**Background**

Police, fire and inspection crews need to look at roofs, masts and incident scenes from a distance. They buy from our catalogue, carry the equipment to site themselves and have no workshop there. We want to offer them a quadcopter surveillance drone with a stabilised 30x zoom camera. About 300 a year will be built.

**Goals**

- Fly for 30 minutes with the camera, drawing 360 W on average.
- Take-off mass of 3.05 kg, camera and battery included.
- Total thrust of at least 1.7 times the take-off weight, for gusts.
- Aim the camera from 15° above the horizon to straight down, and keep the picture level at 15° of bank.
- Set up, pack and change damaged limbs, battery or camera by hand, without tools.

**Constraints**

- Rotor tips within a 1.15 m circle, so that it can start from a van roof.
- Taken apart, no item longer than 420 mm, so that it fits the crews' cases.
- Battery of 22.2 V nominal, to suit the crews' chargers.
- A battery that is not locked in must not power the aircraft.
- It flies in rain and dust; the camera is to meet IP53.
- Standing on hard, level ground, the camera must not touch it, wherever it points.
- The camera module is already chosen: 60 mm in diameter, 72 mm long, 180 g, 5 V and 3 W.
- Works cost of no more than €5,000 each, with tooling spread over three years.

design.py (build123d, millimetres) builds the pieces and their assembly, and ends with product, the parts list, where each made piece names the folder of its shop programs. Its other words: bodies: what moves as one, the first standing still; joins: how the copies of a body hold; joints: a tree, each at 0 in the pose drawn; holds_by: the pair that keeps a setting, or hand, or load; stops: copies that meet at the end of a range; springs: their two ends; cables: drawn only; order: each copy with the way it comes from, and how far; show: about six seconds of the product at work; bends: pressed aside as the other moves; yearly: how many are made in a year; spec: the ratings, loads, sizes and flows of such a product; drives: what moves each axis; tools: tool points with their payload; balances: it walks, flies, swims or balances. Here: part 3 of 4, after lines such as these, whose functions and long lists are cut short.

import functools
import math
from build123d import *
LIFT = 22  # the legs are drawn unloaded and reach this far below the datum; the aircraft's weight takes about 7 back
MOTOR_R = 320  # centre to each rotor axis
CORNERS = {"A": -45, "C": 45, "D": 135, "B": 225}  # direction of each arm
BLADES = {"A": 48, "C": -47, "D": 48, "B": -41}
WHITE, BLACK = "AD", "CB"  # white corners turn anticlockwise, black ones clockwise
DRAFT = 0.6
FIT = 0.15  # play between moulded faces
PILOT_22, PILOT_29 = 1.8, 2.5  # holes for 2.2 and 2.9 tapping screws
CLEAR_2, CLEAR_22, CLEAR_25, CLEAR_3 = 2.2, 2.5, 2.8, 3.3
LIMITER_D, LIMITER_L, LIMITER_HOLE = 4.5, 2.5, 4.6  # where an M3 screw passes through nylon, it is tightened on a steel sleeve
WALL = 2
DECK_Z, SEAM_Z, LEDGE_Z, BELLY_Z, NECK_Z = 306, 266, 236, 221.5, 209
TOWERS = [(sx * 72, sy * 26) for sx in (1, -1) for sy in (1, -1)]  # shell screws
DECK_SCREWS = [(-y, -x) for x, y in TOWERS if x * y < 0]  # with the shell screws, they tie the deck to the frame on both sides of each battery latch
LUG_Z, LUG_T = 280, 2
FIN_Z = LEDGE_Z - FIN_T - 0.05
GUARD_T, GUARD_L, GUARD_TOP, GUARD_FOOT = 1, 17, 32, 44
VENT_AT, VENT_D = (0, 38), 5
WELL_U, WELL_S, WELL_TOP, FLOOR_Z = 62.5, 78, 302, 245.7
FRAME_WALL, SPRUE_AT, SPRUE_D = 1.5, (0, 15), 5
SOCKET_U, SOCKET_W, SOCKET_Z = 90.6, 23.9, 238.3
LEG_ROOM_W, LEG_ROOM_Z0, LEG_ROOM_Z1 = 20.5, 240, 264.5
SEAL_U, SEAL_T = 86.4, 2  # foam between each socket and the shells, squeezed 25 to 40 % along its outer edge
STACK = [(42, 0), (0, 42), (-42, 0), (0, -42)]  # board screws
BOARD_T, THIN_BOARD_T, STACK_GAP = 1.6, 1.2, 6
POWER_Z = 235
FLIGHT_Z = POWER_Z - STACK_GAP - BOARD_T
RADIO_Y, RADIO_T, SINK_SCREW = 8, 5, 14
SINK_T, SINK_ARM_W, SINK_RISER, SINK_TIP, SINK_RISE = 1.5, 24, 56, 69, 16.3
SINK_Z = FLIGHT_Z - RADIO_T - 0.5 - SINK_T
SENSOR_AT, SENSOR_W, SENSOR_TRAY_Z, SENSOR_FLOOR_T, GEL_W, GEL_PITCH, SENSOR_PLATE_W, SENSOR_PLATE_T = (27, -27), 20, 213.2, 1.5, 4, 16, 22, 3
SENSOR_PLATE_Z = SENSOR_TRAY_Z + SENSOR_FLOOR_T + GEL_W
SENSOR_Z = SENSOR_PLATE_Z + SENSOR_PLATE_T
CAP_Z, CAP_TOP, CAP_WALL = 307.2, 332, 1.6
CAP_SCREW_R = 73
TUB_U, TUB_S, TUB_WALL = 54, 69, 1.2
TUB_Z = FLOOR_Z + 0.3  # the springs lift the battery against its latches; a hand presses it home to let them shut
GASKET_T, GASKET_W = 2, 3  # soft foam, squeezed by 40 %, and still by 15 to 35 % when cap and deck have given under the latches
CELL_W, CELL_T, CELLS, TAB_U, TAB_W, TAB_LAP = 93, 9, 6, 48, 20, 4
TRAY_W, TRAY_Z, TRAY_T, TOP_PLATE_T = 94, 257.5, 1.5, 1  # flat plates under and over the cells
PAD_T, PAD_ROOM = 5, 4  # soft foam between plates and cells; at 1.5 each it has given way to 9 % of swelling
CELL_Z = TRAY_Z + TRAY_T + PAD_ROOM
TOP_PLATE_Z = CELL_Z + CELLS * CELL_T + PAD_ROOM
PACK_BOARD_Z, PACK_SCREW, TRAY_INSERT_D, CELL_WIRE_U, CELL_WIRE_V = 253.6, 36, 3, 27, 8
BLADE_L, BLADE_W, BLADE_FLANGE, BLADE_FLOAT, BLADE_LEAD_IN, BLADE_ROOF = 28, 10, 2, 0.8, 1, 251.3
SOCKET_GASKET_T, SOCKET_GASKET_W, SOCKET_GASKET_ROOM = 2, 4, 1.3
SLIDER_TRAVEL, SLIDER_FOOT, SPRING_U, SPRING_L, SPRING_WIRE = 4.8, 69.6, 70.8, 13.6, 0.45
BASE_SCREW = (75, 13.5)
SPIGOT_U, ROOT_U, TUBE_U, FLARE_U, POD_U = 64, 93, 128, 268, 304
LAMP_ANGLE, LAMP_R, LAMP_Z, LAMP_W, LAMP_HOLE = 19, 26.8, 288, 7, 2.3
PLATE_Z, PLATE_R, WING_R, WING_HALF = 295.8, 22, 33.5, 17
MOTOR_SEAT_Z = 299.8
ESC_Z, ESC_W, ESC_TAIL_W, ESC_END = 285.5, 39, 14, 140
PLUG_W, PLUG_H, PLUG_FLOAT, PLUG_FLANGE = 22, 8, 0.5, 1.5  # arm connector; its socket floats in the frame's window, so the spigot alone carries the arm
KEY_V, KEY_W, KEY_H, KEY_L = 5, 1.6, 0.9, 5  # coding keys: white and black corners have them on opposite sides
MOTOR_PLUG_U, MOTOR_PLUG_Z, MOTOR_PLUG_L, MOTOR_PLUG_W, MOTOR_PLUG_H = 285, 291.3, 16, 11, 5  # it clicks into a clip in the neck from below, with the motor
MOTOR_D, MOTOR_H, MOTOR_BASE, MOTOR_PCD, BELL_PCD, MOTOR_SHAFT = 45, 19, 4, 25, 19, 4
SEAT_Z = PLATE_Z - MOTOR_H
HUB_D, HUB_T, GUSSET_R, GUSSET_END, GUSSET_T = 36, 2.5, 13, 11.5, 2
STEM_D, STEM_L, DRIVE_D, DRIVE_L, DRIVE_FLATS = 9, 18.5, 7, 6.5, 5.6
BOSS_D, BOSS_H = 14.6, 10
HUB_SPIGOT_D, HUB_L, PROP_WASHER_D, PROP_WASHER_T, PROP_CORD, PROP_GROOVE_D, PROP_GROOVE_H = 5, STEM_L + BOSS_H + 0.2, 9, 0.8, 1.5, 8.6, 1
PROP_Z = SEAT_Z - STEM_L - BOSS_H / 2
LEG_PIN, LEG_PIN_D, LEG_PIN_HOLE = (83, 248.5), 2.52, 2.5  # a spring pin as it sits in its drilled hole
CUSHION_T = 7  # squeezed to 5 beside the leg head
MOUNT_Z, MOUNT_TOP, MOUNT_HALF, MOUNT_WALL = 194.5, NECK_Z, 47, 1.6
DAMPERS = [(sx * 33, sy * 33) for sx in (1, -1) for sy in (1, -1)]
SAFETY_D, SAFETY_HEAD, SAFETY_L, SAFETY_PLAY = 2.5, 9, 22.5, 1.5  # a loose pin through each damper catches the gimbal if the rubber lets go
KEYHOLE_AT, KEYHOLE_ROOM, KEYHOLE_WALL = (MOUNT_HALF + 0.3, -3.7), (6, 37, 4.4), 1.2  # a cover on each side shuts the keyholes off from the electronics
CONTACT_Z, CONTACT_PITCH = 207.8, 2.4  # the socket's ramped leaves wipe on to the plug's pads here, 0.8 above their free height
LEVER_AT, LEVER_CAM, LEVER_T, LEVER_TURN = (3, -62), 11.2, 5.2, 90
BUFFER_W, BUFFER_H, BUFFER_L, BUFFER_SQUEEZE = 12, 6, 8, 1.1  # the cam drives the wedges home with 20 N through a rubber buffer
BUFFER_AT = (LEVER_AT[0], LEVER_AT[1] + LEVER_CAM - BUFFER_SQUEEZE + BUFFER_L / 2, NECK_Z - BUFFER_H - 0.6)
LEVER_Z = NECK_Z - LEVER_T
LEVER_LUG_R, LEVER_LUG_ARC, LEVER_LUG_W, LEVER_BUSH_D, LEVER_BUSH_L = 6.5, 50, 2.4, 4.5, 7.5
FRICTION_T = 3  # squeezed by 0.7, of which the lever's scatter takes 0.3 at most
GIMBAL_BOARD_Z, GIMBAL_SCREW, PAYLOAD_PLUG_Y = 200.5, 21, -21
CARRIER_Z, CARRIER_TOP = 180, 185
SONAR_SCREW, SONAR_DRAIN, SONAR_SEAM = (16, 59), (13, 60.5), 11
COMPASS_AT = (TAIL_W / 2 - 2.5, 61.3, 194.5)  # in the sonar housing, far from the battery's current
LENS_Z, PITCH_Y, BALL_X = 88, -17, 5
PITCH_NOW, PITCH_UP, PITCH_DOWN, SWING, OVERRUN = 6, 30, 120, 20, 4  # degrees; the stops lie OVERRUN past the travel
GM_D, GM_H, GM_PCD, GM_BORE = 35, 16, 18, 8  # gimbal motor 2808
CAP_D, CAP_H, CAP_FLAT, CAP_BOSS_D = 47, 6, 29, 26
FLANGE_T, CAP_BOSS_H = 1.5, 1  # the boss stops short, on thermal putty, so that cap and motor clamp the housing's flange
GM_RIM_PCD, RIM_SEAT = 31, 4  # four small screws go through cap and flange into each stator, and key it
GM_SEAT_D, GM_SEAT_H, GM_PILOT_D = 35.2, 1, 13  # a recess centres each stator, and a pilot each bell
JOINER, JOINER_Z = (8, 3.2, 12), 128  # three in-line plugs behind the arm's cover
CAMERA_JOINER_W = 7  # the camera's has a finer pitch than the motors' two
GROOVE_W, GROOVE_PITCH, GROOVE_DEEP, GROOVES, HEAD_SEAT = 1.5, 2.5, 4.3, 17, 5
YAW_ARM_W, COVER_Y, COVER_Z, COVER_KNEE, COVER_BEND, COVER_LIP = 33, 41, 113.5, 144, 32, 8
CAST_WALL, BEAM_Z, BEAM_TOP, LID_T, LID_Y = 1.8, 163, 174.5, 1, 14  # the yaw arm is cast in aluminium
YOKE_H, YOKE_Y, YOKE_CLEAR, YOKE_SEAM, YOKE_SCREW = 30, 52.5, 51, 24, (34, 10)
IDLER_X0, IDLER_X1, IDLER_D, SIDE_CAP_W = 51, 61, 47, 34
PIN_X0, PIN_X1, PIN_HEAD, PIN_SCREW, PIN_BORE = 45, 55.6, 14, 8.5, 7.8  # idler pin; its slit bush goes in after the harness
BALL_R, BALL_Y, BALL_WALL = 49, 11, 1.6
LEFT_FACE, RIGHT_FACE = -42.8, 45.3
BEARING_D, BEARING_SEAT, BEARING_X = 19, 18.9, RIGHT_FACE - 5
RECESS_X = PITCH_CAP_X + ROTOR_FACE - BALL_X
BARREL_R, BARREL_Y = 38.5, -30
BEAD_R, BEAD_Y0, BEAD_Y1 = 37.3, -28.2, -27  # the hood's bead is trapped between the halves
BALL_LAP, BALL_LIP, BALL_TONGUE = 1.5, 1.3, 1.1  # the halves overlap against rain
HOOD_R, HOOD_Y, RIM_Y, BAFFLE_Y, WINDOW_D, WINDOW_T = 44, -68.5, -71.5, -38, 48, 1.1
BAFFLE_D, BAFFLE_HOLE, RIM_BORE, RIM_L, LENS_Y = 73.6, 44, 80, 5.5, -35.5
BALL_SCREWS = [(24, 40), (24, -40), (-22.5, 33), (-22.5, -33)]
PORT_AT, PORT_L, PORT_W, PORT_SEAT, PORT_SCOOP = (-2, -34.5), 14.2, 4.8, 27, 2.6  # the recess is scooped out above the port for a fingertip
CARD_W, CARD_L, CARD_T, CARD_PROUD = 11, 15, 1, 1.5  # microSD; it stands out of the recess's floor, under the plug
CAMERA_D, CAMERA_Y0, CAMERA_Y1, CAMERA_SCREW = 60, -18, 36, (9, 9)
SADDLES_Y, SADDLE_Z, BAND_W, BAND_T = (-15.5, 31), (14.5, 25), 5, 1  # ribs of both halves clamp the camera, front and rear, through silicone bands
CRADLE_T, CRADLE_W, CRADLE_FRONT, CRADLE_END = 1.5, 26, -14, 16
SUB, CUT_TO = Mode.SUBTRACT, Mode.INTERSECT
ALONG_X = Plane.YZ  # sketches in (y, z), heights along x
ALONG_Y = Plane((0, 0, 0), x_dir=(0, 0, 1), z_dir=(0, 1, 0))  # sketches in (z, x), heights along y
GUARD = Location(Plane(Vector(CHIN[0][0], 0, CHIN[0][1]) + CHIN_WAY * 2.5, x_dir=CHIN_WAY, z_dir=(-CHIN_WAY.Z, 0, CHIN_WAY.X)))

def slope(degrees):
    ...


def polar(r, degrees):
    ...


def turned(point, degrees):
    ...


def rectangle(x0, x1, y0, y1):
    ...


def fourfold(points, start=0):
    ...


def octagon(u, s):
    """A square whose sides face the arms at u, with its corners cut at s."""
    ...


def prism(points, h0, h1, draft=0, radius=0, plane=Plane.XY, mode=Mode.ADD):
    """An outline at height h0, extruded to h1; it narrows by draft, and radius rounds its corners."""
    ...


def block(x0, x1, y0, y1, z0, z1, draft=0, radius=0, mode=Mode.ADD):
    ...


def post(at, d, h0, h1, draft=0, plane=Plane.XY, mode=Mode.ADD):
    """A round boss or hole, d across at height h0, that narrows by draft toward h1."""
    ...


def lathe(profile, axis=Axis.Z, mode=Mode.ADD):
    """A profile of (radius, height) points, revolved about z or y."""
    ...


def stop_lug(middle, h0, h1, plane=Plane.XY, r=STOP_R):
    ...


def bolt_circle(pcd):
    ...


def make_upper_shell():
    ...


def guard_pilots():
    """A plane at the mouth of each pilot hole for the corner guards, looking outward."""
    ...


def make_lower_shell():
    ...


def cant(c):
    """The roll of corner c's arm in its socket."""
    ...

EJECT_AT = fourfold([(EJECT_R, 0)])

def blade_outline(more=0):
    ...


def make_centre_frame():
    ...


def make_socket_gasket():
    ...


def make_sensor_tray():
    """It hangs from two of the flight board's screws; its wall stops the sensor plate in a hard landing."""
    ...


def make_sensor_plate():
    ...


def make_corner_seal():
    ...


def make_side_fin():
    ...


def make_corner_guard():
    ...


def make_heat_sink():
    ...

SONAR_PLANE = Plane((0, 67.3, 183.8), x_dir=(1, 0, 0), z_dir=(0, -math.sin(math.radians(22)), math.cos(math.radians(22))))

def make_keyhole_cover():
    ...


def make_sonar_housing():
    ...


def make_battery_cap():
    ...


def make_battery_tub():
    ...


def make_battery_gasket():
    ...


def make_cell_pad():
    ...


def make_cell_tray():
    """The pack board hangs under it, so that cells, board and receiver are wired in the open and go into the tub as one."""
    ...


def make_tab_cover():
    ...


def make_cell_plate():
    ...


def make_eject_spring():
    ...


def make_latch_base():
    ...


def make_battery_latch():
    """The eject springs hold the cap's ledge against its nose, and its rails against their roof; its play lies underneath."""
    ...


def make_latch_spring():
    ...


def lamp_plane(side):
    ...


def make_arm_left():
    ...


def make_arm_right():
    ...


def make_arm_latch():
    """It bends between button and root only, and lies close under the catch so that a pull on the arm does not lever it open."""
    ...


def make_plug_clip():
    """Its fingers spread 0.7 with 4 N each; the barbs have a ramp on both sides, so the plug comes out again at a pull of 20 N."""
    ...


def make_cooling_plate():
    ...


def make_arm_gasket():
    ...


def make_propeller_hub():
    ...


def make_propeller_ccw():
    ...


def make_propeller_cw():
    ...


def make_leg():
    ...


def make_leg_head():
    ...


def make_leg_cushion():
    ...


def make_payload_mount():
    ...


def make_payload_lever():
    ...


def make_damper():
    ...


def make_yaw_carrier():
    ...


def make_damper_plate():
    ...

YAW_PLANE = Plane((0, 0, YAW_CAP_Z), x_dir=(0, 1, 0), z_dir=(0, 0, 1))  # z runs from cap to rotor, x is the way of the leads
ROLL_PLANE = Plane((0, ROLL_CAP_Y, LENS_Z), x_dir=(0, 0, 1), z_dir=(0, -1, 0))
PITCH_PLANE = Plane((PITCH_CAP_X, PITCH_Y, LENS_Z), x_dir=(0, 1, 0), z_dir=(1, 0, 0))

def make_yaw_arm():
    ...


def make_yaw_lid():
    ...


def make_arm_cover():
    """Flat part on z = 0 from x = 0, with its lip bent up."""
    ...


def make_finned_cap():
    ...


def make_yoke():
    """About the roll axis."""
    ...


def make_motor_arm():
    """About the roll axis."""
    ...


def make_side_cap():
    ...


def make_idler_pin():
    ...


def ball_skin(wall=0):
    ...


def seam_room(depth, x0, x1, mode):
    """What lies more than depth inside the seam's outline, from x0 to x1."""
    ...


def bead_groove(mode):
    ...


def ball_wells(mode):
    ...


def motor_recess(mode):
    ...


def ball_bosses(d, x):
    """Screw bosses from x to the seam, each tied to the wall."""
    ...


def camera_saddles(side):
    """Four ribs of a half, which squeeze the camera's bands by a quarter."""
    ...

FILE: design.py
def make_ball_left():
    with BuildPart() as inside:
        ball_bosses(7.8, -35)
        camera_saddles(-1)
        add(ball_skin(BALL_WALL / 2), mode=CUT_TO)
    with BuildPart() as tongue:
        add(ball_skin(BALL_LIP + 0.1))
        block(-10, BALL_LAP, BEAD_Y1 + 1, 70, -60, 60, mode=CUT_TO)
        seam_room(BALL_LIP + BALL_TONGUE, BALL_LAP, -10, SUB)
    with BuildPart() as half:
        add(ball_skin())
        add(ball_skin(BALL_WALL), mode=SUB)
        split(bisect_by=Plane.YZ, keep=Keep.BOTTOM)
        add([inside.part, tongue.part])
        post((0, 0), GM_D + 2 + 2 * BALL_WALL, LEFT_FACE + 1, RECESS_X + BALL_WALL, 1, ALONG_X)
        bead_groove(SUB)
        motor_recess(SUB)
        post((0, 0), GM_PILOT_D - 0.1, RECESS_X, RECESS_X - 1, 3, ALONG_X)
        post((0, 0), GM_PILOT_D - 2.5, RECESS_X - 1, RECESS_X, 3, ALONG_X, SUB)
        ball_wells(SUB)
        for at in BALL_SCREWS:
            post(at, CLEAR_22, -4, 0, plane=ALONG_X, mode=SUB)
        for at in bolt_circle(GM_PCD):
            post(at, CLEAR_25, RECESS_X, RECESS_X + BALL_WALL, plane=ALONG_X, mode=SUB)
        stop_lug(180, LEFT_FACE - 2.7, LEFT_FACE, ALONG_X)
    return half.part


def port_outline(more=0, above=0):
    return rectangle(PORT_AT[0] - PORT_L / 2 - more, PORT_AT[0] + PORT_L / 2 + more, PORT_AT[1] - PORT_W / 2 - more, PORT_AT[1] + PORT_W / 2 + more + above)


def card_outline(more=0):
    return rectangle(PORT_AT[0] - CARD_W / 2 - more, PORT_AT[0] + CARD_W / 2 + more, PORT_AT[1] - CARD_T / 2 - more, PORT_AT[1] + CARD_T / 2 + more)


def port_recess(mode):
    prism(port_outline(2.2, PORT_SCOOP), 45, PORT_SEAT, 1, 4, ALONG_X, mode)


def ball_right_moulding():
    with BuildPart() as inside:
        ball_bosses(5.2, 35)
        camera_saddles(1)
        prism(port_outline(3.6, PORT_SCOOP), 45, PORT_SEAT - 2, DRAFT, 5, ALONG_X)
        add(ball_skin(BALL_WALL / 2), mode=CUT_TO)
    with BuildPart() as half:
        add(ball_skin())
        add(ball_skin(BALL_WALL), mode=SUB)
        split(bisect_by=Plane.YZ, keep=Keep.TOP)
        add(inside.part)
        with BuildPart(mode=SUB):  # rebate for the left half's tongue
            seam_room(BALL_LIP, 0, BALL_LAP + FIT, Mode.ADD)
            seam_room(BALL_LIP + BALL_TONGUE + 0.2, BALL_LAP + FIT, 0, SUB)
            block(0, 5, BEAD_Y1, 70, -60, 60, mode=CUT_TO)
        bead_groove(SUB)
        post((0, 0), BEARING_D + 4, RIGHT_FACE - 1, BEARING_X - 1.5, 1, ALONG_X)
        post((0, 0), BEARING_D - 0.4, RIGHT_FACE, BEARING_X, 1, ALONG_X, SUB)
        post((0, 0), 16.5, BEARING_X - 2, BEARING_X, plane=ALONG_X, mode=SUB)
        for at in BALL_SCREWS:
            post(at, PILOT_22, 0, 10, DRAFT, ALONG_X, SUB)
        port_recess(SUB)
        prism(port_outline(-0.8), PORT_SEAT - 3, PORT_SEAT + 1, radius=1.2, plane=ALONG_X, mode=SUB)  # card slot
    return half.part


def make_ball_right():
    with BuildPart() as half:
        add(ball_right_moulding())
        post((0, 0), BEARING_SEAT, BEARING_X, RIGHT_FACE, plane=ALONG_X, mode=SUB)  # seat of the 6800 bearing
    return half.part


def make_port_plug():
    with BuildPart() as plug:
        prism(port_outline(), PORT_SEAT, PORT_SEAT + CARD_PROUD + 1.3, radius=2, plane=ALONG_X)
        prism(port_outline(-0.65), PORT_SEAT - 2, PORT_SEAT, radius=1.3, plane=ALONG_X)  # neck, squeezed between slot and card
        prism(card_outline(), PORT_SEAT - 2, PORT_SEAT + CARD_PROUD + 0.2, plane=ALONG_X, mode=SUB)
    return plug.part


def hood_profile():
    spigot_r = BARREL_R - BALL_WALL - 0.08
    return [(spigot_r - 1.4, BEAD_Y1), (BEAD_R, BEAD_Y1), (BEAD_R, BEAD_Y0), (spigot_r, BEAD_Y0), (spigot_r, BARREL_Y),
            (BARREL_R, BARREL_Y), (BARREL_R + 0.2, BAFFLE_Y - 1), (HOOD_R - 0.1, HOOD_Y + 3.5), (HOOD_R, HOOD_Y),
            (HOOD_R - 1.6, HOOD_Y), (HOOD_R - 1.7, HOOD_Y + 3.5), (BARREL_R - 1.4, BAFFLE_Y - 1.2), (BARREL_R - 1.45, BAFFLE_Y), (33, BAFFLE_Y), (33, BAFFLE_Y + 1.5), (spigot_r - 1.55, BAFFLE_Y + 1.5)]


def make_hood():
    with BuildPart() as hood:
        lathe(hood_profile(), Axis.Y)
    return hood.part


def hood_rim_profile():
    """From its front face."""
    lip = HOOD_Y - RIM_Y
    return [(RIM_BORE / 2, 0), (HOOD_R - 1.4, 0), (HOOD_R - 0.8, 0.6), (HOOD_R - 0.8, lip), (HOOD_R - 1.8, lip), (HOOD_R - 1.8, RIM_L - 0.3), (HOOD_R - 2.1, RIM_L), (RIM_BORE / 2, RIM_L)]


def make_hood_rim():
    with BuildPart() as rim:
        lathe(hood_rim_profile())
    return rim.part


def make_baffle():
    with BuildPart() as baffle:
        post((0, 0), BAFFLE_D, 0, 1)
        post((0, 0), BAFFLE_HOLE, 0, 1, mode=SUB)
    return baffle.part


CRADLE_X = RECESS_X + BALL_WALL


def make_cradle():
    t, x, y = CRADLE_T, CRADLE_X, CAMERA_Y1
    with BuildPart() as cradle:
        with BuildSketch(Plane.XY.offset(-CRADLE_W / 2)) as section:
            Polygon((x, CRADLE_FRONT), (x + t, CRADLE_FRONT), (x + t, y), (CRADLE_END, y), (CRADLE_END, y + t), (x, y + t), align=None)
            fillet(section.vertices().sort_by_distance((x, y + t))[0], 2 * t)
            fillet(section.vertices().sort_by_distance((x + t, y))[0], t)
        extrude(amount=CRADLE_W)
        with BuildSketch(ALONG_X.offset(x)):
            with Locations(*bolt_circle(GM_PCD)):
                SlotOverall(CLEAR_25 + 2, CLEAR_25)  # slots for balancing
        extrude(amount=t, mode=SUB)
        for s in (1, -1):
            post((s * CAMERA_SCREW[1], CAMERA_SCREW[0]), CLEAR_25, y, y + t, plane=ALONG_Y, mode=SUB)
    return cradle.part


# Circuit boards: outline, holes with their diameters, thickness

BOARDS = {
    "power": (octagon(44, 52), [(at, 3.2) for at in STACK], BOARD_T),
    "flight": (octagon(38, 48), [(at, 3.2) for at in STACK], BOARD_T),
    "pack": (octagon(32, 41), [(at, 2.5) for at in fourfold([(PACK_SCREW, 0)])], BOARD_T),
    "speed": ([(SPIGOT_U + 2, -ESC_W / 2), (ROOT_U - 2, -ESC_W / 2), (ROOT_U + 6, -9.5), (ROOT_U + 14, -ESC_TAIL_W / 2), (ESC_END, -ESC_TAIL_W / 2),
               (ESC_END, ESC_TAIL_W / 2), (ROOT_U + 14, ESC_TAIL_W / 2), (ROOT_U + 6, 9.5), (ROOT_U - 2, ESC_W / 2), (SPIGOT_U + 2, ESC_W / 2)], [], THIN_BOARD_T),
    "gimbal": (fourfold([(42, -15), (42, 15), (26, 26)]), [*((at, 2.5) for at in fourfold([(GIMBAL_SCREW, GIMBAL_SCREW)])), ((0, 0), 9)], THIN_BOARD_T),
    "sensor": (rectangle(-SENSOR_W / 2, SENSOR_W / 2, -SENSOR_W / 2, SENSOR_W / 2), [], THIN_BOARD_T),
    "camera": (rectangle(-17, 19, -15, 15), [((CAMERA_SCREW[0], s * CAMERA_SCREW[1]), 2.7) for s in (1, -1)], THIN_BOARD_T),
}


def board(name):
    outline, holes, thickness = BOARDS[name]
    with BuildPart() as plate:
        prism(outline, 0, thickness)
        for at, d in holes:
            post(at, d, 0, thickness, mode=SUB)
    return plate.part


def make_power_board():
    return board("power")


def make_flight_board():
    return board("flight")


def make_pack_board():
    return board("pack")


def make_speed_board():
    return board("speed")


def make_gimbal_board():
    return board("gimbal")


def make_sensor_board():
    return board("sensor")


def make_camera_board():
    return board("camera")


# Bought parts

def tapping_screw(d, length):
    head, high = {2.2: (4.2, 1.83), 2.9: (5.5, 2.41)}[d]
    with BuildPart() as screw:
        lathe([(0, -length), (0.1 * d, -length), (d / 2, 0.8 * d - length), (d / 2, 0), (head / 2, 0), (head / 2, 0.58 * high), (head / 3, high), (0, high)])
        with PolarLocations(0, 2, angular_range=180):
            block(-0.25 * head, 0.25 * head, -0.3, 0.3, high / 2, high, mode=SUB)
    return screw.part


def socket_screw(d, length, button=False):
    head, high, key = {(2, False): (3.8, 2, 1.5), (2.5, False): (4.5, 2.5, 2), (2.5, True): (4.7, 1.4, 1.5), (3, True): (5.7, 1.65, 2)}[d, button]
    crown = [(head / 2, 0.15 * high), (0.44 * head, 0.5 * high), (0.33 * head, 0.8 * high), (0.22 * head, high)] if button else [(head / 2, high - 0.25), (head / 2 - 0.2, high)]
    with BuildPart() as screw:
        lathe([(0, -length), (0.38 * d, -length), (d / 2, 0.12 * d - length), (d / 2, 0), (head / 2, 0), *crown, (0, high)])
        prism([polar(key / math.sqrt(3), 60 * k) for k in range(6)], 0.4 * high, high, mode=SUB)
    return screw.part


def sleeve(outer, bore, z0, z1):
    with BuildPart() as ring:
        post((0, 0), outer, z0, z1)
        if bore:
            post((0, 0), bore, z0, z1, mode=SUB)
    return ring.part


def slab(length, width, z0, z1, radius=0):
    with BuildPart() as body:
        block(-length / 2, length / 2, -width / 2, width / 2, z0, z1, radius=radius)
    return body.part


def stator(d, bore, z0, z1, coil):
    """Twelve wound teeth."""
    with BuildPart() as wound:
        post((0, 0), d, z0 + coil, z1 - coil)
        post((0, 0), d - 2.4, z0, z1)
        post((0, 0), bore, z0, z1, mode=SUB)
        with PolarLocations(0, 12, 15):
            block(bore / 2 + 2, d, -0.6, 0.6, z0, z1, mode=SUB)
    return wound.part


def make_rotor_base():
    with BuildPart() as base:
        post((0, 0), MOTOR_PCD + 7, 0, MOTOR_BASE)
        post((0, 0), 13, 0, 15)
        post((0, 0), 9, 0, 15, mode=SUB)
        for at in bolt_circle(MOTOR_PCD):
            post(at, 3, 0, MOTOR_BASE, mode=SUB)
    return base.part


def make_rotor_bell():
    with BuildPart() as bell:
        lathe([(0, 0.6), (3, 0.6), (3, 1.4), (MOTOR_SHAFT / 2, 1.4), (MOTOR_SHAFT / 2, 15.1), (3, 15.1), (3, MOTOR_H - 3), (20.25, MOTOR_H - 3), (20.25, 6), (MOTOR_D / 2, 6),
               (MOTOR_D / 2, MOTOR_H - 2.2), (HUB_D / 2, MOTOR_H), (MOTOR_SHAFT / 2, MOTOR_H), (MOTOR_SHAFT / 2, MOTOR_H + 2.2), (MOTOR_SHAFT / 2 - 0.3, MOTOR_H + 2.5), (0, MOTOR_H + 2.5)])
        for at, window in zip(bolt_circle(BELL_PCD), bolt_circle(HUB_D - 3)):
            post(at, 2.5, MOTOR_H - 3, MOTOR_H, mode=SUB)
            post(window, 6, MOTOR_H - 3, MOTOR_H, mode=SUB)
    return bell.part


def make_gimbal_base():
    with BuildPart() as base:
        lathe([(6, 0), (GM_D / 2, 0), (GM_D / 2, 3.5), (8.7, 3.5), (8.7, 12.7), (7.5, 12.7), (7.5, 2.7), (6, 2.7)])
        block(0, GM_D, -3.3, 3.3, 0, 2.6, mode=SUB)  # way for the leads
        for at in bolt_circle(GM_PCD):
            post(at, 2.5, 0, 3.5, mode=SUB)
        for at in bolt_circle(GM_RIM_PCD):
            post(at, 2, 0, 3.5, mode=SUB)
    return base.part


def make_gimbal_bell():
    with BuildPart() as bell:
        lathe([(GM_BORE / 2 + 0.5, 3), (4.95, 3), (4.95, GM_H - 3.2), (14.3, GM_H - 3.2), (14.3, 4), (GM_D / 2, 4), (GM_D / 2, GM_H - 0.5), (GM_D / 2 - 0.5, GM_H), (GM_BORE / 2, GM_H), (GM_BORE / 2, 4)])
        for at in bolt_circle(GM_PCD):
            post(at, 2.5, GM_H - 3.2, GM_H, mode=SUB)
        post((0, 0), GM_PILOT_D, GM_H - 1.3, GM_H, mode=SUB)
    return bell.part


def make_cell():
    """A pouch whose plus tab laps over the minus tab of the cell above; they are welded standing out, then folded flat."""
    with BuildPart() as cell:
        block(-CELL_W / 2, CELL_W / 2, -CELL_W / 2, CELL_W / 2, 0, CELL_T, radius=4)
        for side, reach, end in ((1, TAB_U, 0), (-1, TAB_U + 0.4, CELL_T + TAB_LAP)):
            block(side * CELL_W / 2, side * reach, -TAB_W / 2, TAB_W / 2, CELL_T / 2 - 0.2, CELL_T / 2 + 0.2)
            block(side * (reach - 0.4), side * reach, -TAB_W / 2, TAB_W / 2, CELL_T / 2, end)
    return cell.part

def make_camera_module():
    with BuildPart() as camera:
        lathe([(0, CAMERA_Y1), (CAMERA_D / 2 - 1, CAMERA_Y1), (CAMERA_D / 2, CAMERA_Y1 - 1), (CAMERA_D / 2, CAMERA_Y0), (24, CAMERA_Y0), (24, -27), (21, -27), (21, LENS_Y), (19, LENS_Y),
               (18.5, LENS_Y + 1), (0, LENS_Y + 1)], Axis.Y)
        prism(rectangle(PORT_AT[0] - 6.5, PORT_AT[0] + 6.5, PORT_AT[1] - 1.2, -20), 10, PORT_SEAT - 2.4, plane=ALONG_X)  # card holder, close behind the port
        prism(card_outline(0.05), PORT_SEAT + CARD_PROUD - CARD_L, PORT_SEAT, plane=ALONG_X, mode=SUB)
        prism(rectangle(-11, 11, -14, 14), LENS_Y, LENS_Y + 5, radius=3, plane=ALONG_Y, mode=SUB)
        for s in (1, -1):
            post((s * CAMERA_SCREW[1], CAMERA_SCREW[0]), 2.5, CAMERA_Y1 - 6, CAMERA_Y1, plane=ALONG_Y, mode=SUB)
    return camera.part


def make_camera_lens():
    with BuildPart() as lens:
        with BuildSketch():
            with BuildLine():
                Polyline((0, LENS_Y + 2), (0, LENS_Y + 5), (10, LENS_Y + 5), (10, LENS_Y + 4.5))
                RadiusArc((0, LENS_Y + 2), (10, LENS_Y + 4.5), -22)
            make_face()
        revolve(axis=Axis.Y)
    return lens.part


def make_memory_card():
    with BuildPart() as card:
        prism(card_outline(), PORT_SEAT + CARD_PROUD - CARD_L, PORT_SEAT + CARD_PROUD, plane=ALONG_X)
    return card.part


def make_cable_bush():
    with BuildPart() as bush:
        add(sleeve(PIN_BORE - 0.05, 4.8, 0, 10))
        block(0, PIN_BORE, -0.9, 0.9, 0, 10, mode=SUB)
    return bush.part


def make_safety_pin():
    with BuildPart() as pin:
        lathe([(0, -SAFETY_L), (SAFETY_D / 2 - 0.3, -SAFETY_L), (SAFETY_D / 2, 0.5 - SAFETY_L), (SAFETY_D / 2, 0), (SAFETY_HEAD / 2, 0), (SAFETY_HEAD / 2, 1), (0, 1)])
    return pin.part


TONGUE_TIP, SOCKET_MOUTH, KEY_Z = SPIGOT_U - 6.5, WELL_U + 0.9, ESC_Z - 1.45


def key_grooves():
    for v in (-KEY_V, KEY_V):
        block(TONGUE_TIP - 0.5, SOCKET_MOUTH, v - KEY_W / 2, v + KEY_W / 2, KEY_Z - KEY_H - 0.05, KEY_Z + KEY_H + 0.05, mode=SUB)


def make_arm_plug():
    with BuildPart() as plug:
        block(TONGUE_TIP, SOCKET_MOUTH + 0.2, -PLUG_W / 2 + 2, PLUG_W / 2 - 2, ESC_Z - PLUG_H + 1.5, ESC_Z - 1.5)
        chamfer(plug.faces().sort_by(Axis.X)[0].edges(), PLUG_FLOAT + 0.2)
        block(SOCKET_MOUTH + 0.2, SPIGOT_U + 9, -PLUG_W / 2, PLUG_W / 2, ESC_Z - PLUG_H, ESC_Z)
        key_grooves()
    return plug.part


def make_arm_socket():
    half, wall = PLUG_W / 2, WELL_U - FRAME_WALL
    with BuildPart() as socket:
        block(SPIGOT_U - 8.5, SOCKET_MOUTH, -half, half, ESC_Z - PLUG_H, ESC_Z)
        block(WELL_U + 0.1, SOCKET_MOUTH, -half - PLUG_FLANGE, half + PLUG_FLANGE, ESC_Z - PLUG_H - PLUG_FLANGE, ESC_Z + PLUG_FLANGE)
        for s in (1, -1):  # sprung ears behind the frame's wall
            prism([(wall - 3.5, s * half), (wall - 0.1, s * (half + PLUG_FLOAT + 0.7)), (wall - 0.1, s * half)], ESC_Z - PLUG_H + 2, ESC_Z - 2)
        block(TONGUE_TIP - 0.5, SPIGOT_U, -half + 1.9, half - 1.9, ESC_Z - PLUG_H + 1.4, ESC_Z - 1.4, mode=SUB)
        key_grooves()
    return socket.part


def make_coding_key():
    """Its foot is tight in one half of a connector, and its rib runs in the other half's groove."""
    with BuildPart() as key:
        block(0, KEY_L, -KEY_W / 2 - 0.01, KEY_W / 2 + 0.01, -KEY_H - 0.05, -0.05)
        block(0, KEY_L, -KEY_W / 2 + 0.2, KEY_W / 2 - 0.2, -0.05, KEY_H - 0.1)
    return key.part


def make_battery_plug():
    """Its flange lies on the tub's pocket and takes the pull; its tip stays above the tub's floor."""
    with BuildPart() as plug:
        prism(blade_outline(-2), TUB_Z + 0.4, BLADE_ROOF)
        chamfer(plug.edges().group_by(Axis.Z)[0], BLADE_LEAD_IN)
        prism(blade_outline(), BLADE_ROOF, PACK_BOARD_Z)
        prism(blade_outline(BLADE_FLANGE), BLADE_ROOF + TUB_WALL + 0.1, PACK_BOARD_Z)
    return plug.part


SOCKET_TOP, SOCKET_HEAD_Z = FLOOR_Z - FRAME_WALL - SOCKET_GASKET_ROOM, POWER_Z + BOARD_T + 2


def make_battery_socket():
    with BuildPart() as socket:
        prism(blade_outline(BLADE_FLANGE), POWER_Z + BOARD_T, SOCKET_TOP)
        prism(blade_outline(SOCKET_GASKET_W), SOCKET_TOP - 2, SOCKET_TOP)
        prism(blade_outline(BLADE_FLOAT), SOCKET_HEAD_Z, SOCKET_TOP, mode=SUB)
    return socket.part


def make_socket_head():
    with BuildPart() as head:
        prism(blade_outline(), SOCKET_HEAD_Z, BLADE_ROOF - 0.3)
        prism(blade_outline(-1.9), FLOOR_Z, BLADE_ROOF, mode=SUB)
        chamfer(head.faces().sort_by(Axis.Z)[-1].inner_wires()[0].edges(), 0.6)
    return head.part


def make_propeller_ring():
    with BuildPart() as ring:
        Torus((HUB_SPIGOT_D + PROP_CORD) / 2, PROP_CORD / 2)
    return ring.part


def make_payload_socket():
    with BuildPart() as socket:
        block(-10, 10, -3, 3, NECK_Z, NECK_Z + WALL)
        block(-12, 12, -4.5, 4.5, NECK_Z + WALL, NECK_Z + WALL + 3)
        with GridLocations(CONTACT_PITCH, 0, 8, 1):
            prism([(-2.8, NECK_Z), (0, CONTACT_Z), (1, CONTACT_Z), (2.6, NECK_Z)], -0.5, 0.5, plane=ALONG_X)
    return socket.part


def make_payload_plug():
    foot = GIMBAL_BOARD_Z + THIN_BOARD_T
    with BuildPart() as plug:
        prism([(-3, foot), (3, foot), (3, CONTACT_Z - 0.8), (1.6, CONTACT_Z), (-3, CONTACT_Z)], -10, 10, plane=ALONG_X)
    return plug.part


def make_radio():
    with BuildPart() as radio:
        block(-20, 20, -15, 15, -RADIO_T, 0, radius=1)
        for x in (-SINK_SCREW, SINK_SCREW):
            post((x, 0), 2.5, -RADIO_T, -0.5, mode=SUB)
    return radio.part


def make_thermal_pad():
    with BuildPart() as pad:
        block(-20, 20, -15, 15, 0, 0.5)
        for x in (-SINK_SCREW, SINK_SCREW):
            post((x, 0), CLEAR_25, 0, 0.5, mode=SUB)
    return pad.part


def make_lamp():
    with BuildPart() as lamp:
        block(-LAMP_W / 2, LAMP_W / 2, -LAMP_W / 2, LAMP_W / 2, 0, 1.4, radius=0.8)
        post((0, 0), 5, 1, 1.4, mode=SUB)
        post((0, 0), 1.6, 1, 1.4)
    return lamp.part


def make_sonar():
    with BuildPart() as sonar:
        lathe([(0, -0.8), (6.5, -0.8), (6.5, 0), (5, 0), (5, 8), (0, 8)])
    return sonar.part


# Places

FLIP = Rot(180, 0, 0)
CORNER = {c: Rot(0, 0, a) for c, a in CORNERS.items()}
ARM = {c: CORNER[c] * cant(c) for c in CORNERS}
POD = {c: ARM[c] * Pos(MOTOR_R, 0, PLATE_Z) * FLIP for c in CORNERS}
ROTOR = {c: ARM[c] * Pos(MOTOR_R, 0, 0) * Rot(0, 0, BLADES[c] - CORNERS[c]) for c in CORNERS}
HUB = {c: ROTOR[c] * Pos(0, 0, SEAT_Z) * FLIP for c in CORNERS}
CAPS = [Location(plane) for plane in (YAW_PLANE, ROLL_PLANE, PITCH_PLANE)]
GIMBAL_MOTORS = [cap * Pos(0, 0, FLANGE_T) for cap in CAPS]
BALL = Pos(BALL_X, PITCH_Y, LENS_Z) * Rot(-PITCH_NOW, 0, 0)
BELLS = [*GIMBAL_MOTORS[:2], GIMBAL_MOTORS[2] * Rot(0, 0, -PITCH_NOW)]
COVER = Location(Plane((0, COVER_Y, COVER_Z), x_dir=(0, 0, 1), z_dir=(0, -1, 0)))
RADIO_Z = FLIGHT_Z - RADIO_T
GPS_Z = TOP_PLATE_Z + TOP_PLATE_T
DAMPER_TOP = MOUNT_Z + 3.6
HAND = {c: 1 if c in WHITE else -1 for c in CORNERS}
CAMERA_BOARD_Y = CAMERA_Y1 + CRADLE_T + 3
TRAY_SCREWS = [STACK[0], STACK[3]]
JOINER_X = [k * (JOINER[0] + 0.4) for k in (-1, 0, 1)]


def facing(point, way):
    """A place at point whose z runs along way."""
    return Location(Plane(point, z_dir=way))


UP, DOWN, RIGHT, LEFT, BACK, FRONT = (0, 0, 1), (0, 0, -1), (1, 0, 0), (-1, 0, 0), (0, 1, 0), (0, -1, 0)

if __name__ == "__main__":
    side_fin, corner_guard, latch_base, battery_latch, latch_spring = make_side_fin(), make_corner_guard(), make_latch_base(), make_battery_latch(), make_latch_spring()
    arm_left, arm_right, arm_latch, arm_gasket, speed_board = make_arm_left(), make_arm_right(), make_arm_latch(), make_arm_gasket(), make_speed_board()
    arm_plug, arm_socket, cooling_plate, lamp, hub = make_arm_plug(), make_arm_socket(), make_cooling_plate(), make_lamp(), make_propeller_hub()
    rotor_base, rotor_bell, rotor_windings, rotor_bearing = make_rotor_base(), make_rotor_bell(), stator(40, 13, 4.8, 15.4, 1.3), sleeve(9, MOTOR_SHAFT + 0.1, 0, 4)
    gimbal_base, gimbal_bell, gimbal_windings, gimbal_bearing = make_gimbal_base(), make_gimbal_bell(), stator(28, 17.4, 4.3, 12, 0.8), sleeve(15, 10, 0, 4)
    propeller_ccw, propeller_cw, leg, leg_head, leg_cushion = make_propeller_ccw(), make_propeller_cw(), make_leg(), make_leg_head(), make_leg_cushion()
    damper, finned_cap, cell_pad, cell, encoder = make_damper(), make_finned_cap(), make_cell_pad(), make_cell(), sleeve(15, 10.6, 7.2, 8.2)
    motor_plug, corner_seal, socket_tape = slab(MOTOR_PLUG_L, MOTOR_PLUG_W, -MOTOR_PLUG_H / 2, MOTOR_PLUG_H / 2, 1), make_corner_seal(), slab(27, 38, -0.5, 0)
    eject_spring, coding_key, fin_pad, camera_band = make_eject_spring(), make_coding_key(), slab(11, SINK_ARM_W, -1, 0), sleeve(CAMERA_D + 2 * BAND_T, CAMERA_D, -BAND_W / 2, BAND_W / 2)
    safety_pin, safety_clip, keyhole_cover = make_safety_pin(), sleeve(SAFETY_HEAD, SAFETY_D - 0.04, -0.8, 0), make_keyhole_cover()
    limiter, plug_clip, tab_cover, vent = sleeve(LIMITER_D, 3.2, 0, LIMITER_L), make_plug_clip(), make_tab_cover(), sleeve(10, 0, 0, 0.4)
    propeller_ring, propeller_washer = make_propeller_ring(), sleeve(PROP_WASHER_D, 3.2, 0, PROP_WASHER_T)
    gel_pad, joiner, rim_screw = slab(GEL_W, GEL_W, 0, GEL_W), slab(*JOINER[:2], 0, JOINER[2]), socket_screw(2, 6)
    camera_joiner = slab(CAMERA_JOINER_W, JOINER[1], 0, JOINER[2])
    tray_insert, pack_screw = sleeve(TRAY_INSERT_D, 2, -3, 0), socket_screw(2, 4)
    stub_screw, short_screw, ball_screw, shell_screw = tapping_screw(2.2, 4.5), tapping_screw(2.2, 6.5), tapping_screw(2.2, 9.5), tapping_screw(2.9, 13)
    motor_screw, propeller_screw, stack_screw = socket_screw(3, 8, True), socket_screw(3, 8, True), socket_screw(3, 16, True)
    hub_screw, cap_screw, bell_screw, camera_screw = socket_screw(2.5, 5), socket_screw(2.5, 6), socket_screw(2.5, 6, True), socket_screw(2.5, 10, True)
    insert, stack_spacer, camera_spacer, leg_pin, antenna = sleeve(4, 3, -5, 0), sleeve(6, 3.2, 0, STACK_GAP), sleeve(5, 2.7, 0, 3), sleeve(LEG_PIN_D, 2, 0, 30), slab(20, 14, 0, 0.6)
    assembly = Compound(children=[
        Location() * make_centre_frame(),  # Centre frame-1
        Location() * make_upper_shell(),  # Upper shell-1
        Location() * make_lower_shell(),  # Lower shell-1
        *[CORNER[c] * Location(ALONG_X.offset(SEAL_U)) * corner_seal for c in CORNERS],  # Corner seal
        *[CORNER[c] * Pos(WELL_U + 12, 0, SOCKET_Z) * socket_tape for c in CORNERS],  # Socket tape
        *[facing((*at, LUG_Z - 1.6), DOWN) * shell_screw for at in TOWERS],  # Shell screw
        *[facing((*at, LUG_Z), DOWN) * shell_screw for at in DECK_SCREWS],  # Deck screw
        *[Rot(0, 0, 90 * k) * Pos(0, 0, FIN_Z) * side_fin for k in range(4)],  # Side fin
        *[CORNER[c] * GUARD * corner_guard for c in CORNERS],  # Corner guard
        *[Location(mouth.offset(GUARD_T)) * short_screw for mouth in guard_pilots()],  # Guard screw
        *[facing((*at, POWER_Z + BOARD_T), DOWN) * insert for at in STACK],  # Insert
        facing((*LEVER_AT, NECK_Z), DOWN) * insert,  # Insert-5
        Pos(0, 0, POWER_Z) * make_power_board(),  # Power board-1
        Pos(0, 0, FLIGHT_Z) * make_flight_board(),  # Flight board-1
        *[Pos(*at, FLIGHT_Z + BOARD_T) * stack_spacer for at in STACK],  # Stack spacer
        *[facing((*at, FLIGHT_Z - LIMITER_L * (at in TRAY_SCREWS)), DOWN) * stack_screw for at in STACK],  # Stack screw
        Location() * make_sensor_tray(),  # Sensor tray-1
        *[Pos(*at, FLIGHT_Z - LIMITER_L) * limiter for at in TRAY_SCREWS],  # Tray sleeve
        *[Pos(*SENSOR_AT, SENSOR_PLATE_Z - GEL_W) * Pos(*at) * gel_pad for at in fourfold([(GEL_PITCH / 2, GEL_PITCH / 2)])],  # Gel pad
        Pos(*SENSOR_AT, SENSOR_PLATE_Z) * make_sensor_plate(),  # Sensor plate-1
        Pos(*SENSOR_AT, SENSOR_Z) * make_sensor_board(),  # Sensor board-1
        Pos(0, RADIO_Y, FLIGHT_Z) * make_radio(),  # Radio-1
        Pos(0, RADIO_Y, RADIO_Z - 0.5) * make_thermal_pad(),  # Thermal pad-1
        Pos(0, 0, SINK_Z) * make_heat_sink(),  # Heat sink-1
        *[Rot(0, 0, 90 * k) * Pos(SINK_TIP - 5.5, 0, SINK_Z + SINK_RISE) * fin_pad for k in range(4)],  # Fin pad
        *[facing((x, RADIO_Y, SINK_Z), DOWN) * cap_screw for x in (-SINK_SCREW, SINK_SCREW)],  # Sink screw
        *[Rot(0, 0, a) * Location(Plane((WELL_S, 0, LUG_Z), x_dir=UP, z_dir=(1, 0, -slope(0.5)))) * Pos(-16, 0, 0) * antenna for a in (90, 270)],  # Antenna
        Location() * make_battery_socket(),  # Battery socket-1
        Location() * make_socket_head(),  # Socket head-1
        Pos(0, 0, SOCKET_TOP) * make_socket_gasket(),  # Socket gasket-1
        *[ARM[c] * arm_socket for c in CORNERS],  # Arm socket
        *[ARM[c] * Pos(SOCKET_MOUTH - KEY_L, -HAND[c] * KEY_V, KEY_Z) * FLIP * coding_key for c in CORNERS],  # Socket key
        *[Pos(*at, FLOOR_Z) * eject_spring for at in EJECT_AT],  # Eject spring
        Pos(0, PAYLOAD_PLUG_Y, 0) * make_payload_socket(),  # Payload socket-1
        Pos(*VENT_AT, NECK_Z + WALL) * vent,  # Vent-1
        facing((*SPRUE_AT, FLOOR_Z - FRAME_WALL), DOWN) * vent,  # Vent-2
        *[Pos(s * KEYHOLE_AT[0], KEYHOLE_AT[1], NECK_Z + WALL) * keyhole_cover for s in (1, -1)],  # Keyhole cover
        Location() * make_sonar_housing(),  # Sonar housing-1
        Location(SONAR_PLANE) * make_sonar(),  # Sonar-1
        facing(COMPASS_AT, LEFT) * slab(8, 8, 0, 2),  # Compass-1
        *[Pos(s * SONAR_SCREW[0], SONAR_SCREW[1], NECK_Z + WALL) * short_screw for s in (1, -1)],  # Sonar screw
        *[CORNER[c] * latch_base for c in WHITE],  # Latch base
        *[CORNER[c] * battery_latch for c in WHITE],  # Battery latch
        *[CORNER[c] * facing((SPRING_U, 0, DECK_Z + 2.3), RIGHT) * latch_spring for c in WHITE],  # Latch spring
        *[CORNER[c] * facing((BASE_SCREW[0], s * BASE_SCREW[1], DECK_Z - WALL), DOWN) * short_screw for c in WHITE for s in (1, -1)],  # Latch screw
        Location() * make_battery_cap(),  # Battery cap-1
        Location() * make_battery_tub(),  # Battery tub-1
        Pos(0, 0, CAP_Z - GASKET_T) * make_battery_gasket(),  # Battery gasket-1
        *[facing((*at, CAP_Z), DOWN) * ball_screw for at in fourfold([(CAP_SCREW_R, 0)])],  # Battery screw
        *[Rot(0, 0, CORNERS["A"] + 180 * k) * Pos(0, 0, CELL_Z + k * CELL_T) * cell for k in range(CELLS)],  # Cell
        *[Rot(0, 0, 45) * Pos(0, 0, z) * cell_pad for z in (TRAY_Z + TRAY_T, TOP_PLATE_Z - PAD_T)],  # Cell pad
        Rot(0, 0, 45) * make_cell_tray(),  # Cell tray-1
        CORNER["C"] * Pos(0, 0, TOP_PLATE_Z) * make_cell_plate(),  # Cell plate-1
        *[CORNER[c] * tab_cover for c in WHITE],  # Tab cover
        Pos(0, 0, PACK_BOARD_Z) * make_pack_board(),  # Pack board-1
        *[facing((*at, PACK_BOARD_Z + BOARD_T), DOWN) * tray_insert for at in fourfold([(PACK_SCREW, 0)])],  # Tray insert
        *[facing((*at, PACK_BOARD_Z), DOWN) * pack_screw for at in fourfold([(PACK_SCREW, 0)])],  # Pack screw
        Location() * make_battery_plug(),  # Battery plug-1
        Rot(0, 0, 45) * Pos(0, 0, GPS_Z) * slab(25, 25, 0, 8, 2),  # Positioning module-1
        *[ARM[c] * arm_left for c in CORNERS],  # Arm left
        *[ARM[c] * arm_right for c in CORNERS],  # Arm right
        *[ARM[c] * arm_latch for c in WHITE],  # White arm latch
        *[ARM[c] * arm_latch for c in BLACK],  # Black arm latch
        *[ARM[c] * Pos(0, 0, ESC_Z) * speed_board for c in CORNERS],  # Speed board
        *[ARM[c] * arm_plug for c in CORNERS],  # Arm plug
        *[ARM[c] * Pos(TONGUE_TIP + 0.2, HAND[c] * KEY_V, KEY_Z) * coding_key for c in CORNERS],  # Plug key
        *[ARM[c] * Location(Plane((SPIGOT_U - 2, 0, ESC_Z - PLUG_H / 2), BACK, RIGHT)) * arm_gasket for c in CORNERS],  # Arm gasket
        *[ARM[c] * Pos(MOTOR_PLUG_U, 0, MOTOR_PLUG_Z) * motor_plug for c in CORNERS],  # Motor plug
        *[ARM[c] * Pos(MOTOR_PLUG_U, 0, 0) * plug_clip for c in CORNERS],  # Plug clip
        *[ARM[c] * Pos(MOTOR_R, 0, PLATE_Z) * cooling_plate for c in CORNERS],  # Cooling plate
        *[ARM[c] * Location(lamp_plane(s)) * lamp for c in CORNERS for s in (1, -1)],  # Lamp
        *[POD[c] * rotor_base for c in CORNERS],  # Rotor base
        *[POD[c] * rotor_windings for c in CORNERS],  # Rotor windings
        *[POD[c] * Pos(0, 0, z) * rotor_bearing for c in CORNERS for z in (1.5, 11)],  # Rotor bearing
        *[HUB[c] * Pos(0, 0, -MOTOR_H) * rotor_bell for c in CORNERS],  # Rotor bell
        *[ARM[c] * Pos(MOTOR_R + x, y, MOTOR_SEAT_Z) * motor_screw for c in CORNERS for x, y in bolt_circle(MOTOR_PCD)],  # Motor screw
        *[ARM[c] * Pos(MOTOR_R + x, y, MOTOR_SEAT_Z - LIMITER_L) * limiter for c in CORNERS for x, y in bolt_circle(MOTOR_PCD)],  # Motor sleeve
        *[HUB[c] * hub for c in CORNERS],  # Propeller hub
        *[HUB[c] * Pos(*at, HUB_T) * hub_screw for c in CORNERS for at in bolt_circle(BELL_PCD)],  # Hub screw
        *[ROTOR[c] * Pos(0, 0, PROP_Z) * propeller_ccw for c in WHITE],  # Propeller CCW
        *[ROTOR[c] * Pos(0, 0, PROP_Z) * propeller_cw for c in BLACK],  # Propeller CW
        *[HUB[c] * Pos(0, 0, (STEM_L + BOSS_H - PROP_GROOVE_H + HUB_L) / 2) * propeller_ring for c in CORNERS],  # Propeller ring
        *[HUB[c] * Pos(0, 0, HUB_L) * propeller_washer for c in CORNERS],  # Propeller washer
        *[HUB[c] * Pos(0, 0, HUB_L + PROP_WASHER_T) * propeller_screw for c in CORNERS],  # Propeller screw
        *[CORNER[c] * leg for c in CORNERS],  # Leg
        *[CORNER[c] * leg_head for c in WHITE],  # White leg head
        *[CORNER[c] * leg_head for c in BLACK],  # Black leg head
        *[CORNER[c] * facing((LEG_PIN[0], -15, LEG_PIN[1]), BACK) * leg_pin for c in CORNERS],  # Leg pin
        *[CORNER[c] * Pos(0, v, 0) * Rot(90, 0, 0) * leg_cushion for c in CORNERS for v in (LEG_ROOM_W - 0.1, CUSHION_T - LEG_ROOM_W + 0.1)],  # Leg cushion
        Pos(*LEVER_AT, LEVER_Z) * make_payload_lever(),  # Payload lever-1
        Pos(*LEVER_AT, NECK_Z - LEVER_BUSH_L) * sleeve(LEVER_BUSH_D, 3.2, 0, LEVER_BUSH_L),  # Lever bush-1
        Pos(*LEVER_AT, NECK_Z - LEVER_BUSH_L) * sleeve(8, LEVER_BUSH_D, 0, FRICTION_T),  # Friction washer-1
        Pos(*LEVER_AT, NECK_Z - LEVER_BUSH_L - 0.5) * sleeve(7, 3.2, 0, 0.5),  # Lever washer-1
        facing((*LEVER_AT, NECK_Z - LEVER_BUSH_L - 0.5), DOWN) * socket_screw(3, 12, True),  # Lever screw-1
        Location() * make_payload_mount(),  # Payload mount-1
        Pos(*BUFFER_AT) * slab(BUFFER_W, BUFFER_L, 0, BUFFER_H),  # Buffer-1
        Pos(0, 0, GIMBAL_BOARD_Z) * make_gimbal_board(),  # Gimbal board-1
        *[Pos(*at, GIMBAL_BOARD_Z + THIN_BOARD_T) * short_screw for at in fourfold([(GIMBAL_SCREW, GIMBAL_SCREW)])],  # Gimbal board screw
        Pos(0, PAYLOAD_PLUG_Y, 0) * make_payload_plug(),  # Payload plug-1
        *[Pos(*at, CARRIER_Z) * damper for at in DAMPERS],  # Damper
        *[Pos(*at, DAMPER_TOP) * safety_pin for at in DAMPERS],  # Safety pin
        *[Pos(*at, CARRIER_Z - 1.4 - SAFETY_PLAY) * safety_clip for at in DAMPERS],  # Safety clip
        Pos(0, 0, CARRIER_TOP) * make_damper_plate(),  # Damper plate-1
        Location() * make_yaw_carrier(),  # Yaw carrier-1
        Location() * make_yaw_arm(),  # Yaw arm-1

        Pos(0, 0, BEAM_TOP - LID_T) * make_yaw_lid(),  # Yaw lid-1
        COVER * make_arm_cover(),  # Arm cover-1
        *[Pos(x, COVER_Y + JOINER[1] / 2, JOINER_Z) * joiner for x in JOINER_X[:2]],  # Lead joiner
        Pos(JOINER_X[2], COVER_Y + JOINER[1] / 2, JOINER_Z) * camera_joiner,  # Camera joiner-1
        *[cap * finned_cap for cap in CAPS],  # Finned cap
        *[cap * Pos(*at, GROOVE_DEEP - CAP_H) * FLIP * cap_screw for cap in CAPS for at in bolt_circle(GM_PCD)],  # Cap screw
        *[cap * Pos(*at, GROOVE_DEEP - CAP_H) * FLIP * rim_screw for cap in CAPS for at in bolt_circle(GM_RIM_PCD)],  # Rim screw
        *[motor * gimbal_base for motor in GIMBAL_MOTORS],  # Gimbal base
        *[motor * gimbal_windings for motor in GIMBAL_MOTORS],  # Gimbal windings
        *[motor * encoder for motor in GIMBAL_MOTORS],  # Gimbal encoder
        *[motor * Pos(0, 0, z) * gimbal_bearing for motor in GIMBAL_MOTORS for z in (2.7, 8.7)],  # Gimbal bearing
        *[bell * gimbal_bell for bell in BELLS],  # Gimbal bell
        *[bell * Pos(*at, GM_H + 3.1) * bell_screw for bell in BELLS for at in bolt_circle(GM_PCD)],  # Bell screw
        Pos(0, 0, LENS_Z) * make_yoke(),  # Yoke-1
        Pos(0, 0, LENS_Z) * make_motor_arm(),  # Motor arm-1
        *[facing((-44.2, YOKE_SCREW[0], LENS_Z + s * YOKE_SCREW[1]), LEFT) * short_screw for s in (1, -1)],  # Yoke screw
        facing((PIN_X0, PITCH_Y, LENS_Z), RIGHT) * make_idler_pin(),  # Idler pin-1
        *[facing((PIN_X1, PITCH_Y, LENS_Z + s * PIN_SCREW), RIGHT) * stub_screw for s in (1, -1)],  # Idler screw
        facing((PIN_X1, PITCH_Y, LENS_Z), LEFT) * make_cable_bush(),  # Cable bush-1
        Location(Plane((IDLER_X1 - 1, PITCH_Y, LENS_Z), BACK, RIGHT)) * make_side_cap(),  # Side cap-1
        BALL * facing((BEARING_X, 0, 0), RIGHT) * sleeve(12.9, 10, 0, 5),  # Idler inner ring-1
        BALL * facing((BEARING_X, 0, 0), RIGHT) * sleeve(BEARING_D, 13, 0, 5),  # Idler outer ring-1
        BALL * make_ball_left(),  # Ball left-1
        BALL * make_ball_right(),  # Ball right-1
        *[BALL * facing((-3, *at), LEFT) * ball_screw for at in BALL_SCREWS],  # Ball screw
        BALL * make_memory_card(),  # Memory card-1
        BALL * make_port_plug(),  # Port plug-1
        BALL * make_hood(),  # Hood-1
        BALL * facing((0, RIM_Y, 0), BACK) * make_hood_rim(),  # Hood rim-1
        BALL * facing((0, BAFFLE_Y, 0), BACK) * sleeve(WINDOW_D, 0, 0, WINDOW_T),  # Window-1
        BALL * facing((0, BAFFLE_Y, 0), FRONT) * make_baffle(),  # Baffle-1
        BALL * make_cradle(),  # Cradle-1
        BALL * make_camera_module(),  # Camera module-1
        BALL * make_camera_lens(),  # Camera lens-1
        *[BALL * facing((0, y, 0), BACK) * camera_band for y in SADDLES_Y],  # Camera band
        BALL * Location(Plane((0, CAMERA_BOARD_Y, 0), RIGHT, BACK)) * make_camera_board(),  # Camera board-1
        *[BALL * facing((CAMERA_SCREW[0], CAMERA_Y1 + CRADLE_T, s * CAMERA_SCREW[1]), BACK) * camera_spacer for s in (1, -1)],  # Camera spacer
        *[BALL * facing((CAMERA_SCREW[0], CAMERA_BOARD_Y + THIN_BOARD_T, s * CAMERA_SCREW[1]), BACK) * camera_screw for s in (1, -1)],  # Camera screw
    ]).locate(Pos(0, 0, LIFT))


# Product

def copies(name, *numbers):
    return [f"{name}-{n}" for n in numbers]


def nth(name, k, each=1):
    """The copies of a piece that belong to the k-th arm or gimbal axis."""
    return copies(name, *range(k * each + 1, k * each + each + 1))


def coloured(white, black, c):
    return f"{white}-{WHITE.index(c) + 1}" if c in WHITE else f"{black}-{BLACK.index(c) + 1}"


def stood(point):
    """From the datum to the floor."""
    return [*point[:2], round(point[2] + LIFT, 4)]


def at_corner(c, *point):
    return [round(v, 4) for v in turned(point, CORNERS[c])]


def in_arm(c, *point):
    return [round(v, 3) for v in (ARM[c] * Pos(*point)).position]


def arm_way(c, *way):
    return [round(v, 5) for v in (ARM[c] * Pos(*way)).position - ARM[c].position]


def on_ball(x, y, z):
    y, z = turned((y, z), -PITCH_NOW)
    return [round(v, 2) for v in (BALL_X + x, PITCH_Y + y, LENS_Z + z)]


def made(folder, material, finish, **more):
    return {"folder": folder, "material": material, "finish": finish, **more}


def bought(name, material, finish, grams, **more):
    return {"bought": name, "material": material, "finish": finish, "grams": grams, **more}


def tapped(d, pitch, places, z0, z1):
    return [{"male": False, "d": d, "pitch": pitch, "from": [x, y, z0], "to": [x, y, z1]} for x, y in places]


def put(what, way=None, travel=30, **more):
    return {"put": [what] if isinstance(what, str) else what, **({"from": list(way), "travel": travel} if way else {}), **more}


def group(name, *steps):
    return {"group": name, "steps": list(steps)}


def cable(d, finish, *stops):
    return {"d": d, "finish": finish, "through": [[body, stood(point), list(way)] for body, point, way in stops]}


GREY, PALE, DARK, RED = "#b9babd plastic", "#e8e8e6 plastic", "#26262b plastic", "#7d1416 plastic"
GREY_PAINT, STAINLESS, BLACK_ANODISED = "#b9babd paint", "stainless steel", "black anodised"
ROTOR_MOTOR = "brushless outrunner motor 4008, 380 KV, 25.2 V 18 A, shaft 4 in two 684 bearings"
GIMBAL_MOTOR = "brushless gimbal motor 2808, 12 V 0.75 A, 16 ohm, 0.16 N m/A, hollow shaft 8, two 6700 bearings 6 apart, 14 bit magnetic encoder"
BATTERY_SOCKET = "floating battery blade socket, 2 x 80 A and 5 signal contacts, keyed, 0.8 float, parts at 20 N at most, presence contact closes in the last 2.5, after the blades"
CAMERA = "30x zoom camera module, 20 megapixel, 1080p60, microSDXC slot, 5 V 3 W"

PIECES = {
    "Centre frame": made("centre_frame", "PA6-GF30", RED),
    "Upper shell": made("upper_shell", "PC-ABS", GREY),
    "Lower shell": made("lower_shell", "PC-ABS", GREY),
    "Side fin": made("side_fin", "aluminium 5052-H32", "aluminium"),
    "Corner guard": made("corner_guard", "aluminium 5052-H32", "#8c1417 anodised"),
    "Corner seal": made("corner_seal", "foam", "black foam"),
    "Heat sink": made("heat_sink", "aluminium 5052-H32", "aluminium"),
    "Socket gasket": made("socket_gasket", "foam", "black foam"),
    "Sensor tray": made("sensor_tray", "PA12", PALE),
    "Sensor plate": made("sensor_plate", "stainless steel 304", STAINLESS),
    "Keyhole cover": made("keyhole_cover", "PA12", PALE),
    "Sonar housing": made("sonar_housing", "PA12", GREY_PAINT),
    "Latch base": made("latch_base", "PA12", "#cfcfcd plastic"),
    "Battery latch": made("battery_latch", "PA12", PALE),
    "Latch spring": made("latch_spring", "stainless steel 304", STAINLESS),
    "Battery cap": made("battery_cap", "PC-ABS", "#c4c4c6 plastic"),
    "Battery tub": made("battery_tub", "PC-ABS V0", DARK),
    "Battery gasket": made("battery_gasket", "foam", "black foam"),
    "Cell pad": made("cell_pad", "foam", "dark grey foam"),
    "Cell tray": made("cell_tray", "PA12", PALE),
    "Cell plate": made("cell_plate", "phenolic laminate", "#6b4a2b plastic"),
    "Tab cover": made("tab_cover", "PA12", PALE),
    "Eject spring": made("eject_spring", "stainless steel 304", STAINLESS),
    "Arm left": made("arm_left", "PA6-GF30", DARK),
    "Arm right": made("arm_right", "PA6-GF30", DARK),
    "White arm latch": made("arm_latch", "acetal (POM)", PALE),
    "Black arm latch": made("arm_latch", "acetal (POM)", DARK),
    "Arm gasket": made("arm_gasket", "foam", "dark grey foam"),
    "Plug clip": made("plug_clip", "PA12", DARK),
    "Cooling plate": made("cooling_plate", "aluminium 5052-H32", "aluminium"),
    "Propeller hub": made("propeller_hub", "aluminium 6061-T6", "aluminium"),
    "Propeller CCW": made("propeller_ccw", "PA6-GF30", DARK),
    "Propeller CW": made("propeller_cw", "PA6-GF30", DARK),
    "Leg": made("leg", "PA6-GF30", GREY),
    "White leg head": made("leg_head", "PA6", "#cfcfcd plastic"),
    "Black leg head": made("leg_head", "PA6", DARK),
    "Leg cushion": made("leg_cushion", "foam", "black foam"),
    "Payload lever": made("payload_lever", "PA12", DARK),
    "Payload mount": made("payload_mount", "PA12", GREY_PAINT),
    "Damper": made("damper", "silicone", "black rubber"),
    "Damper plate": made("damper_plate", "aluminium 5052-H32", BLACK_ANODISED),
    "Yaw carrier": made("yaw_carrier", "PA12", GREY_PAINT),
    "Yaw arm": made("yaw_arm", "aluminium A356", GREY_PAINT),
    "Yaw lid": made("yaw_lid", "ABS", GREY),
    "Arm cover": made("arm_cover", "aluminium 5052-H32", "#7d1416 anodised"),
    "Finned cap": made("finned_cap", "aluminium 6061-T6", BLACK_ANODISED),
    "Yoke": made("yoke", "PA12", GREY_PAINT),
    "Motor arm": made("motor_arm", "PA12", GREY_PAINT),
    "Idler pin": made("idler_pin", "aluminium 6061-T6", "aluminium"),
    "Side cap": made("side_cap", "ABS", DARK),
    "Ball left": made("ball_left", "PC-ABS", GREY),
    "Ball right": made("ball_right", "PC-ABS", GREY),
    "Port plug": made("port_plug", "silicone", "black rubber"),
    "Hood": made("hood", "PC-ABS", GREY),
    "Hood rim": made("hood_rim", "aluminium 6061-T6", BLACK_ANODISED),
    "Baffle": made("baffle", "ABS", "#141416 plastic"),
    "Cradle": made("cradle", "aluminium 5052-H32", "aluminium"),
    **{f"{name.title()} board": made(f"{name}_board", "FR4", "green") for name in BOARDS},
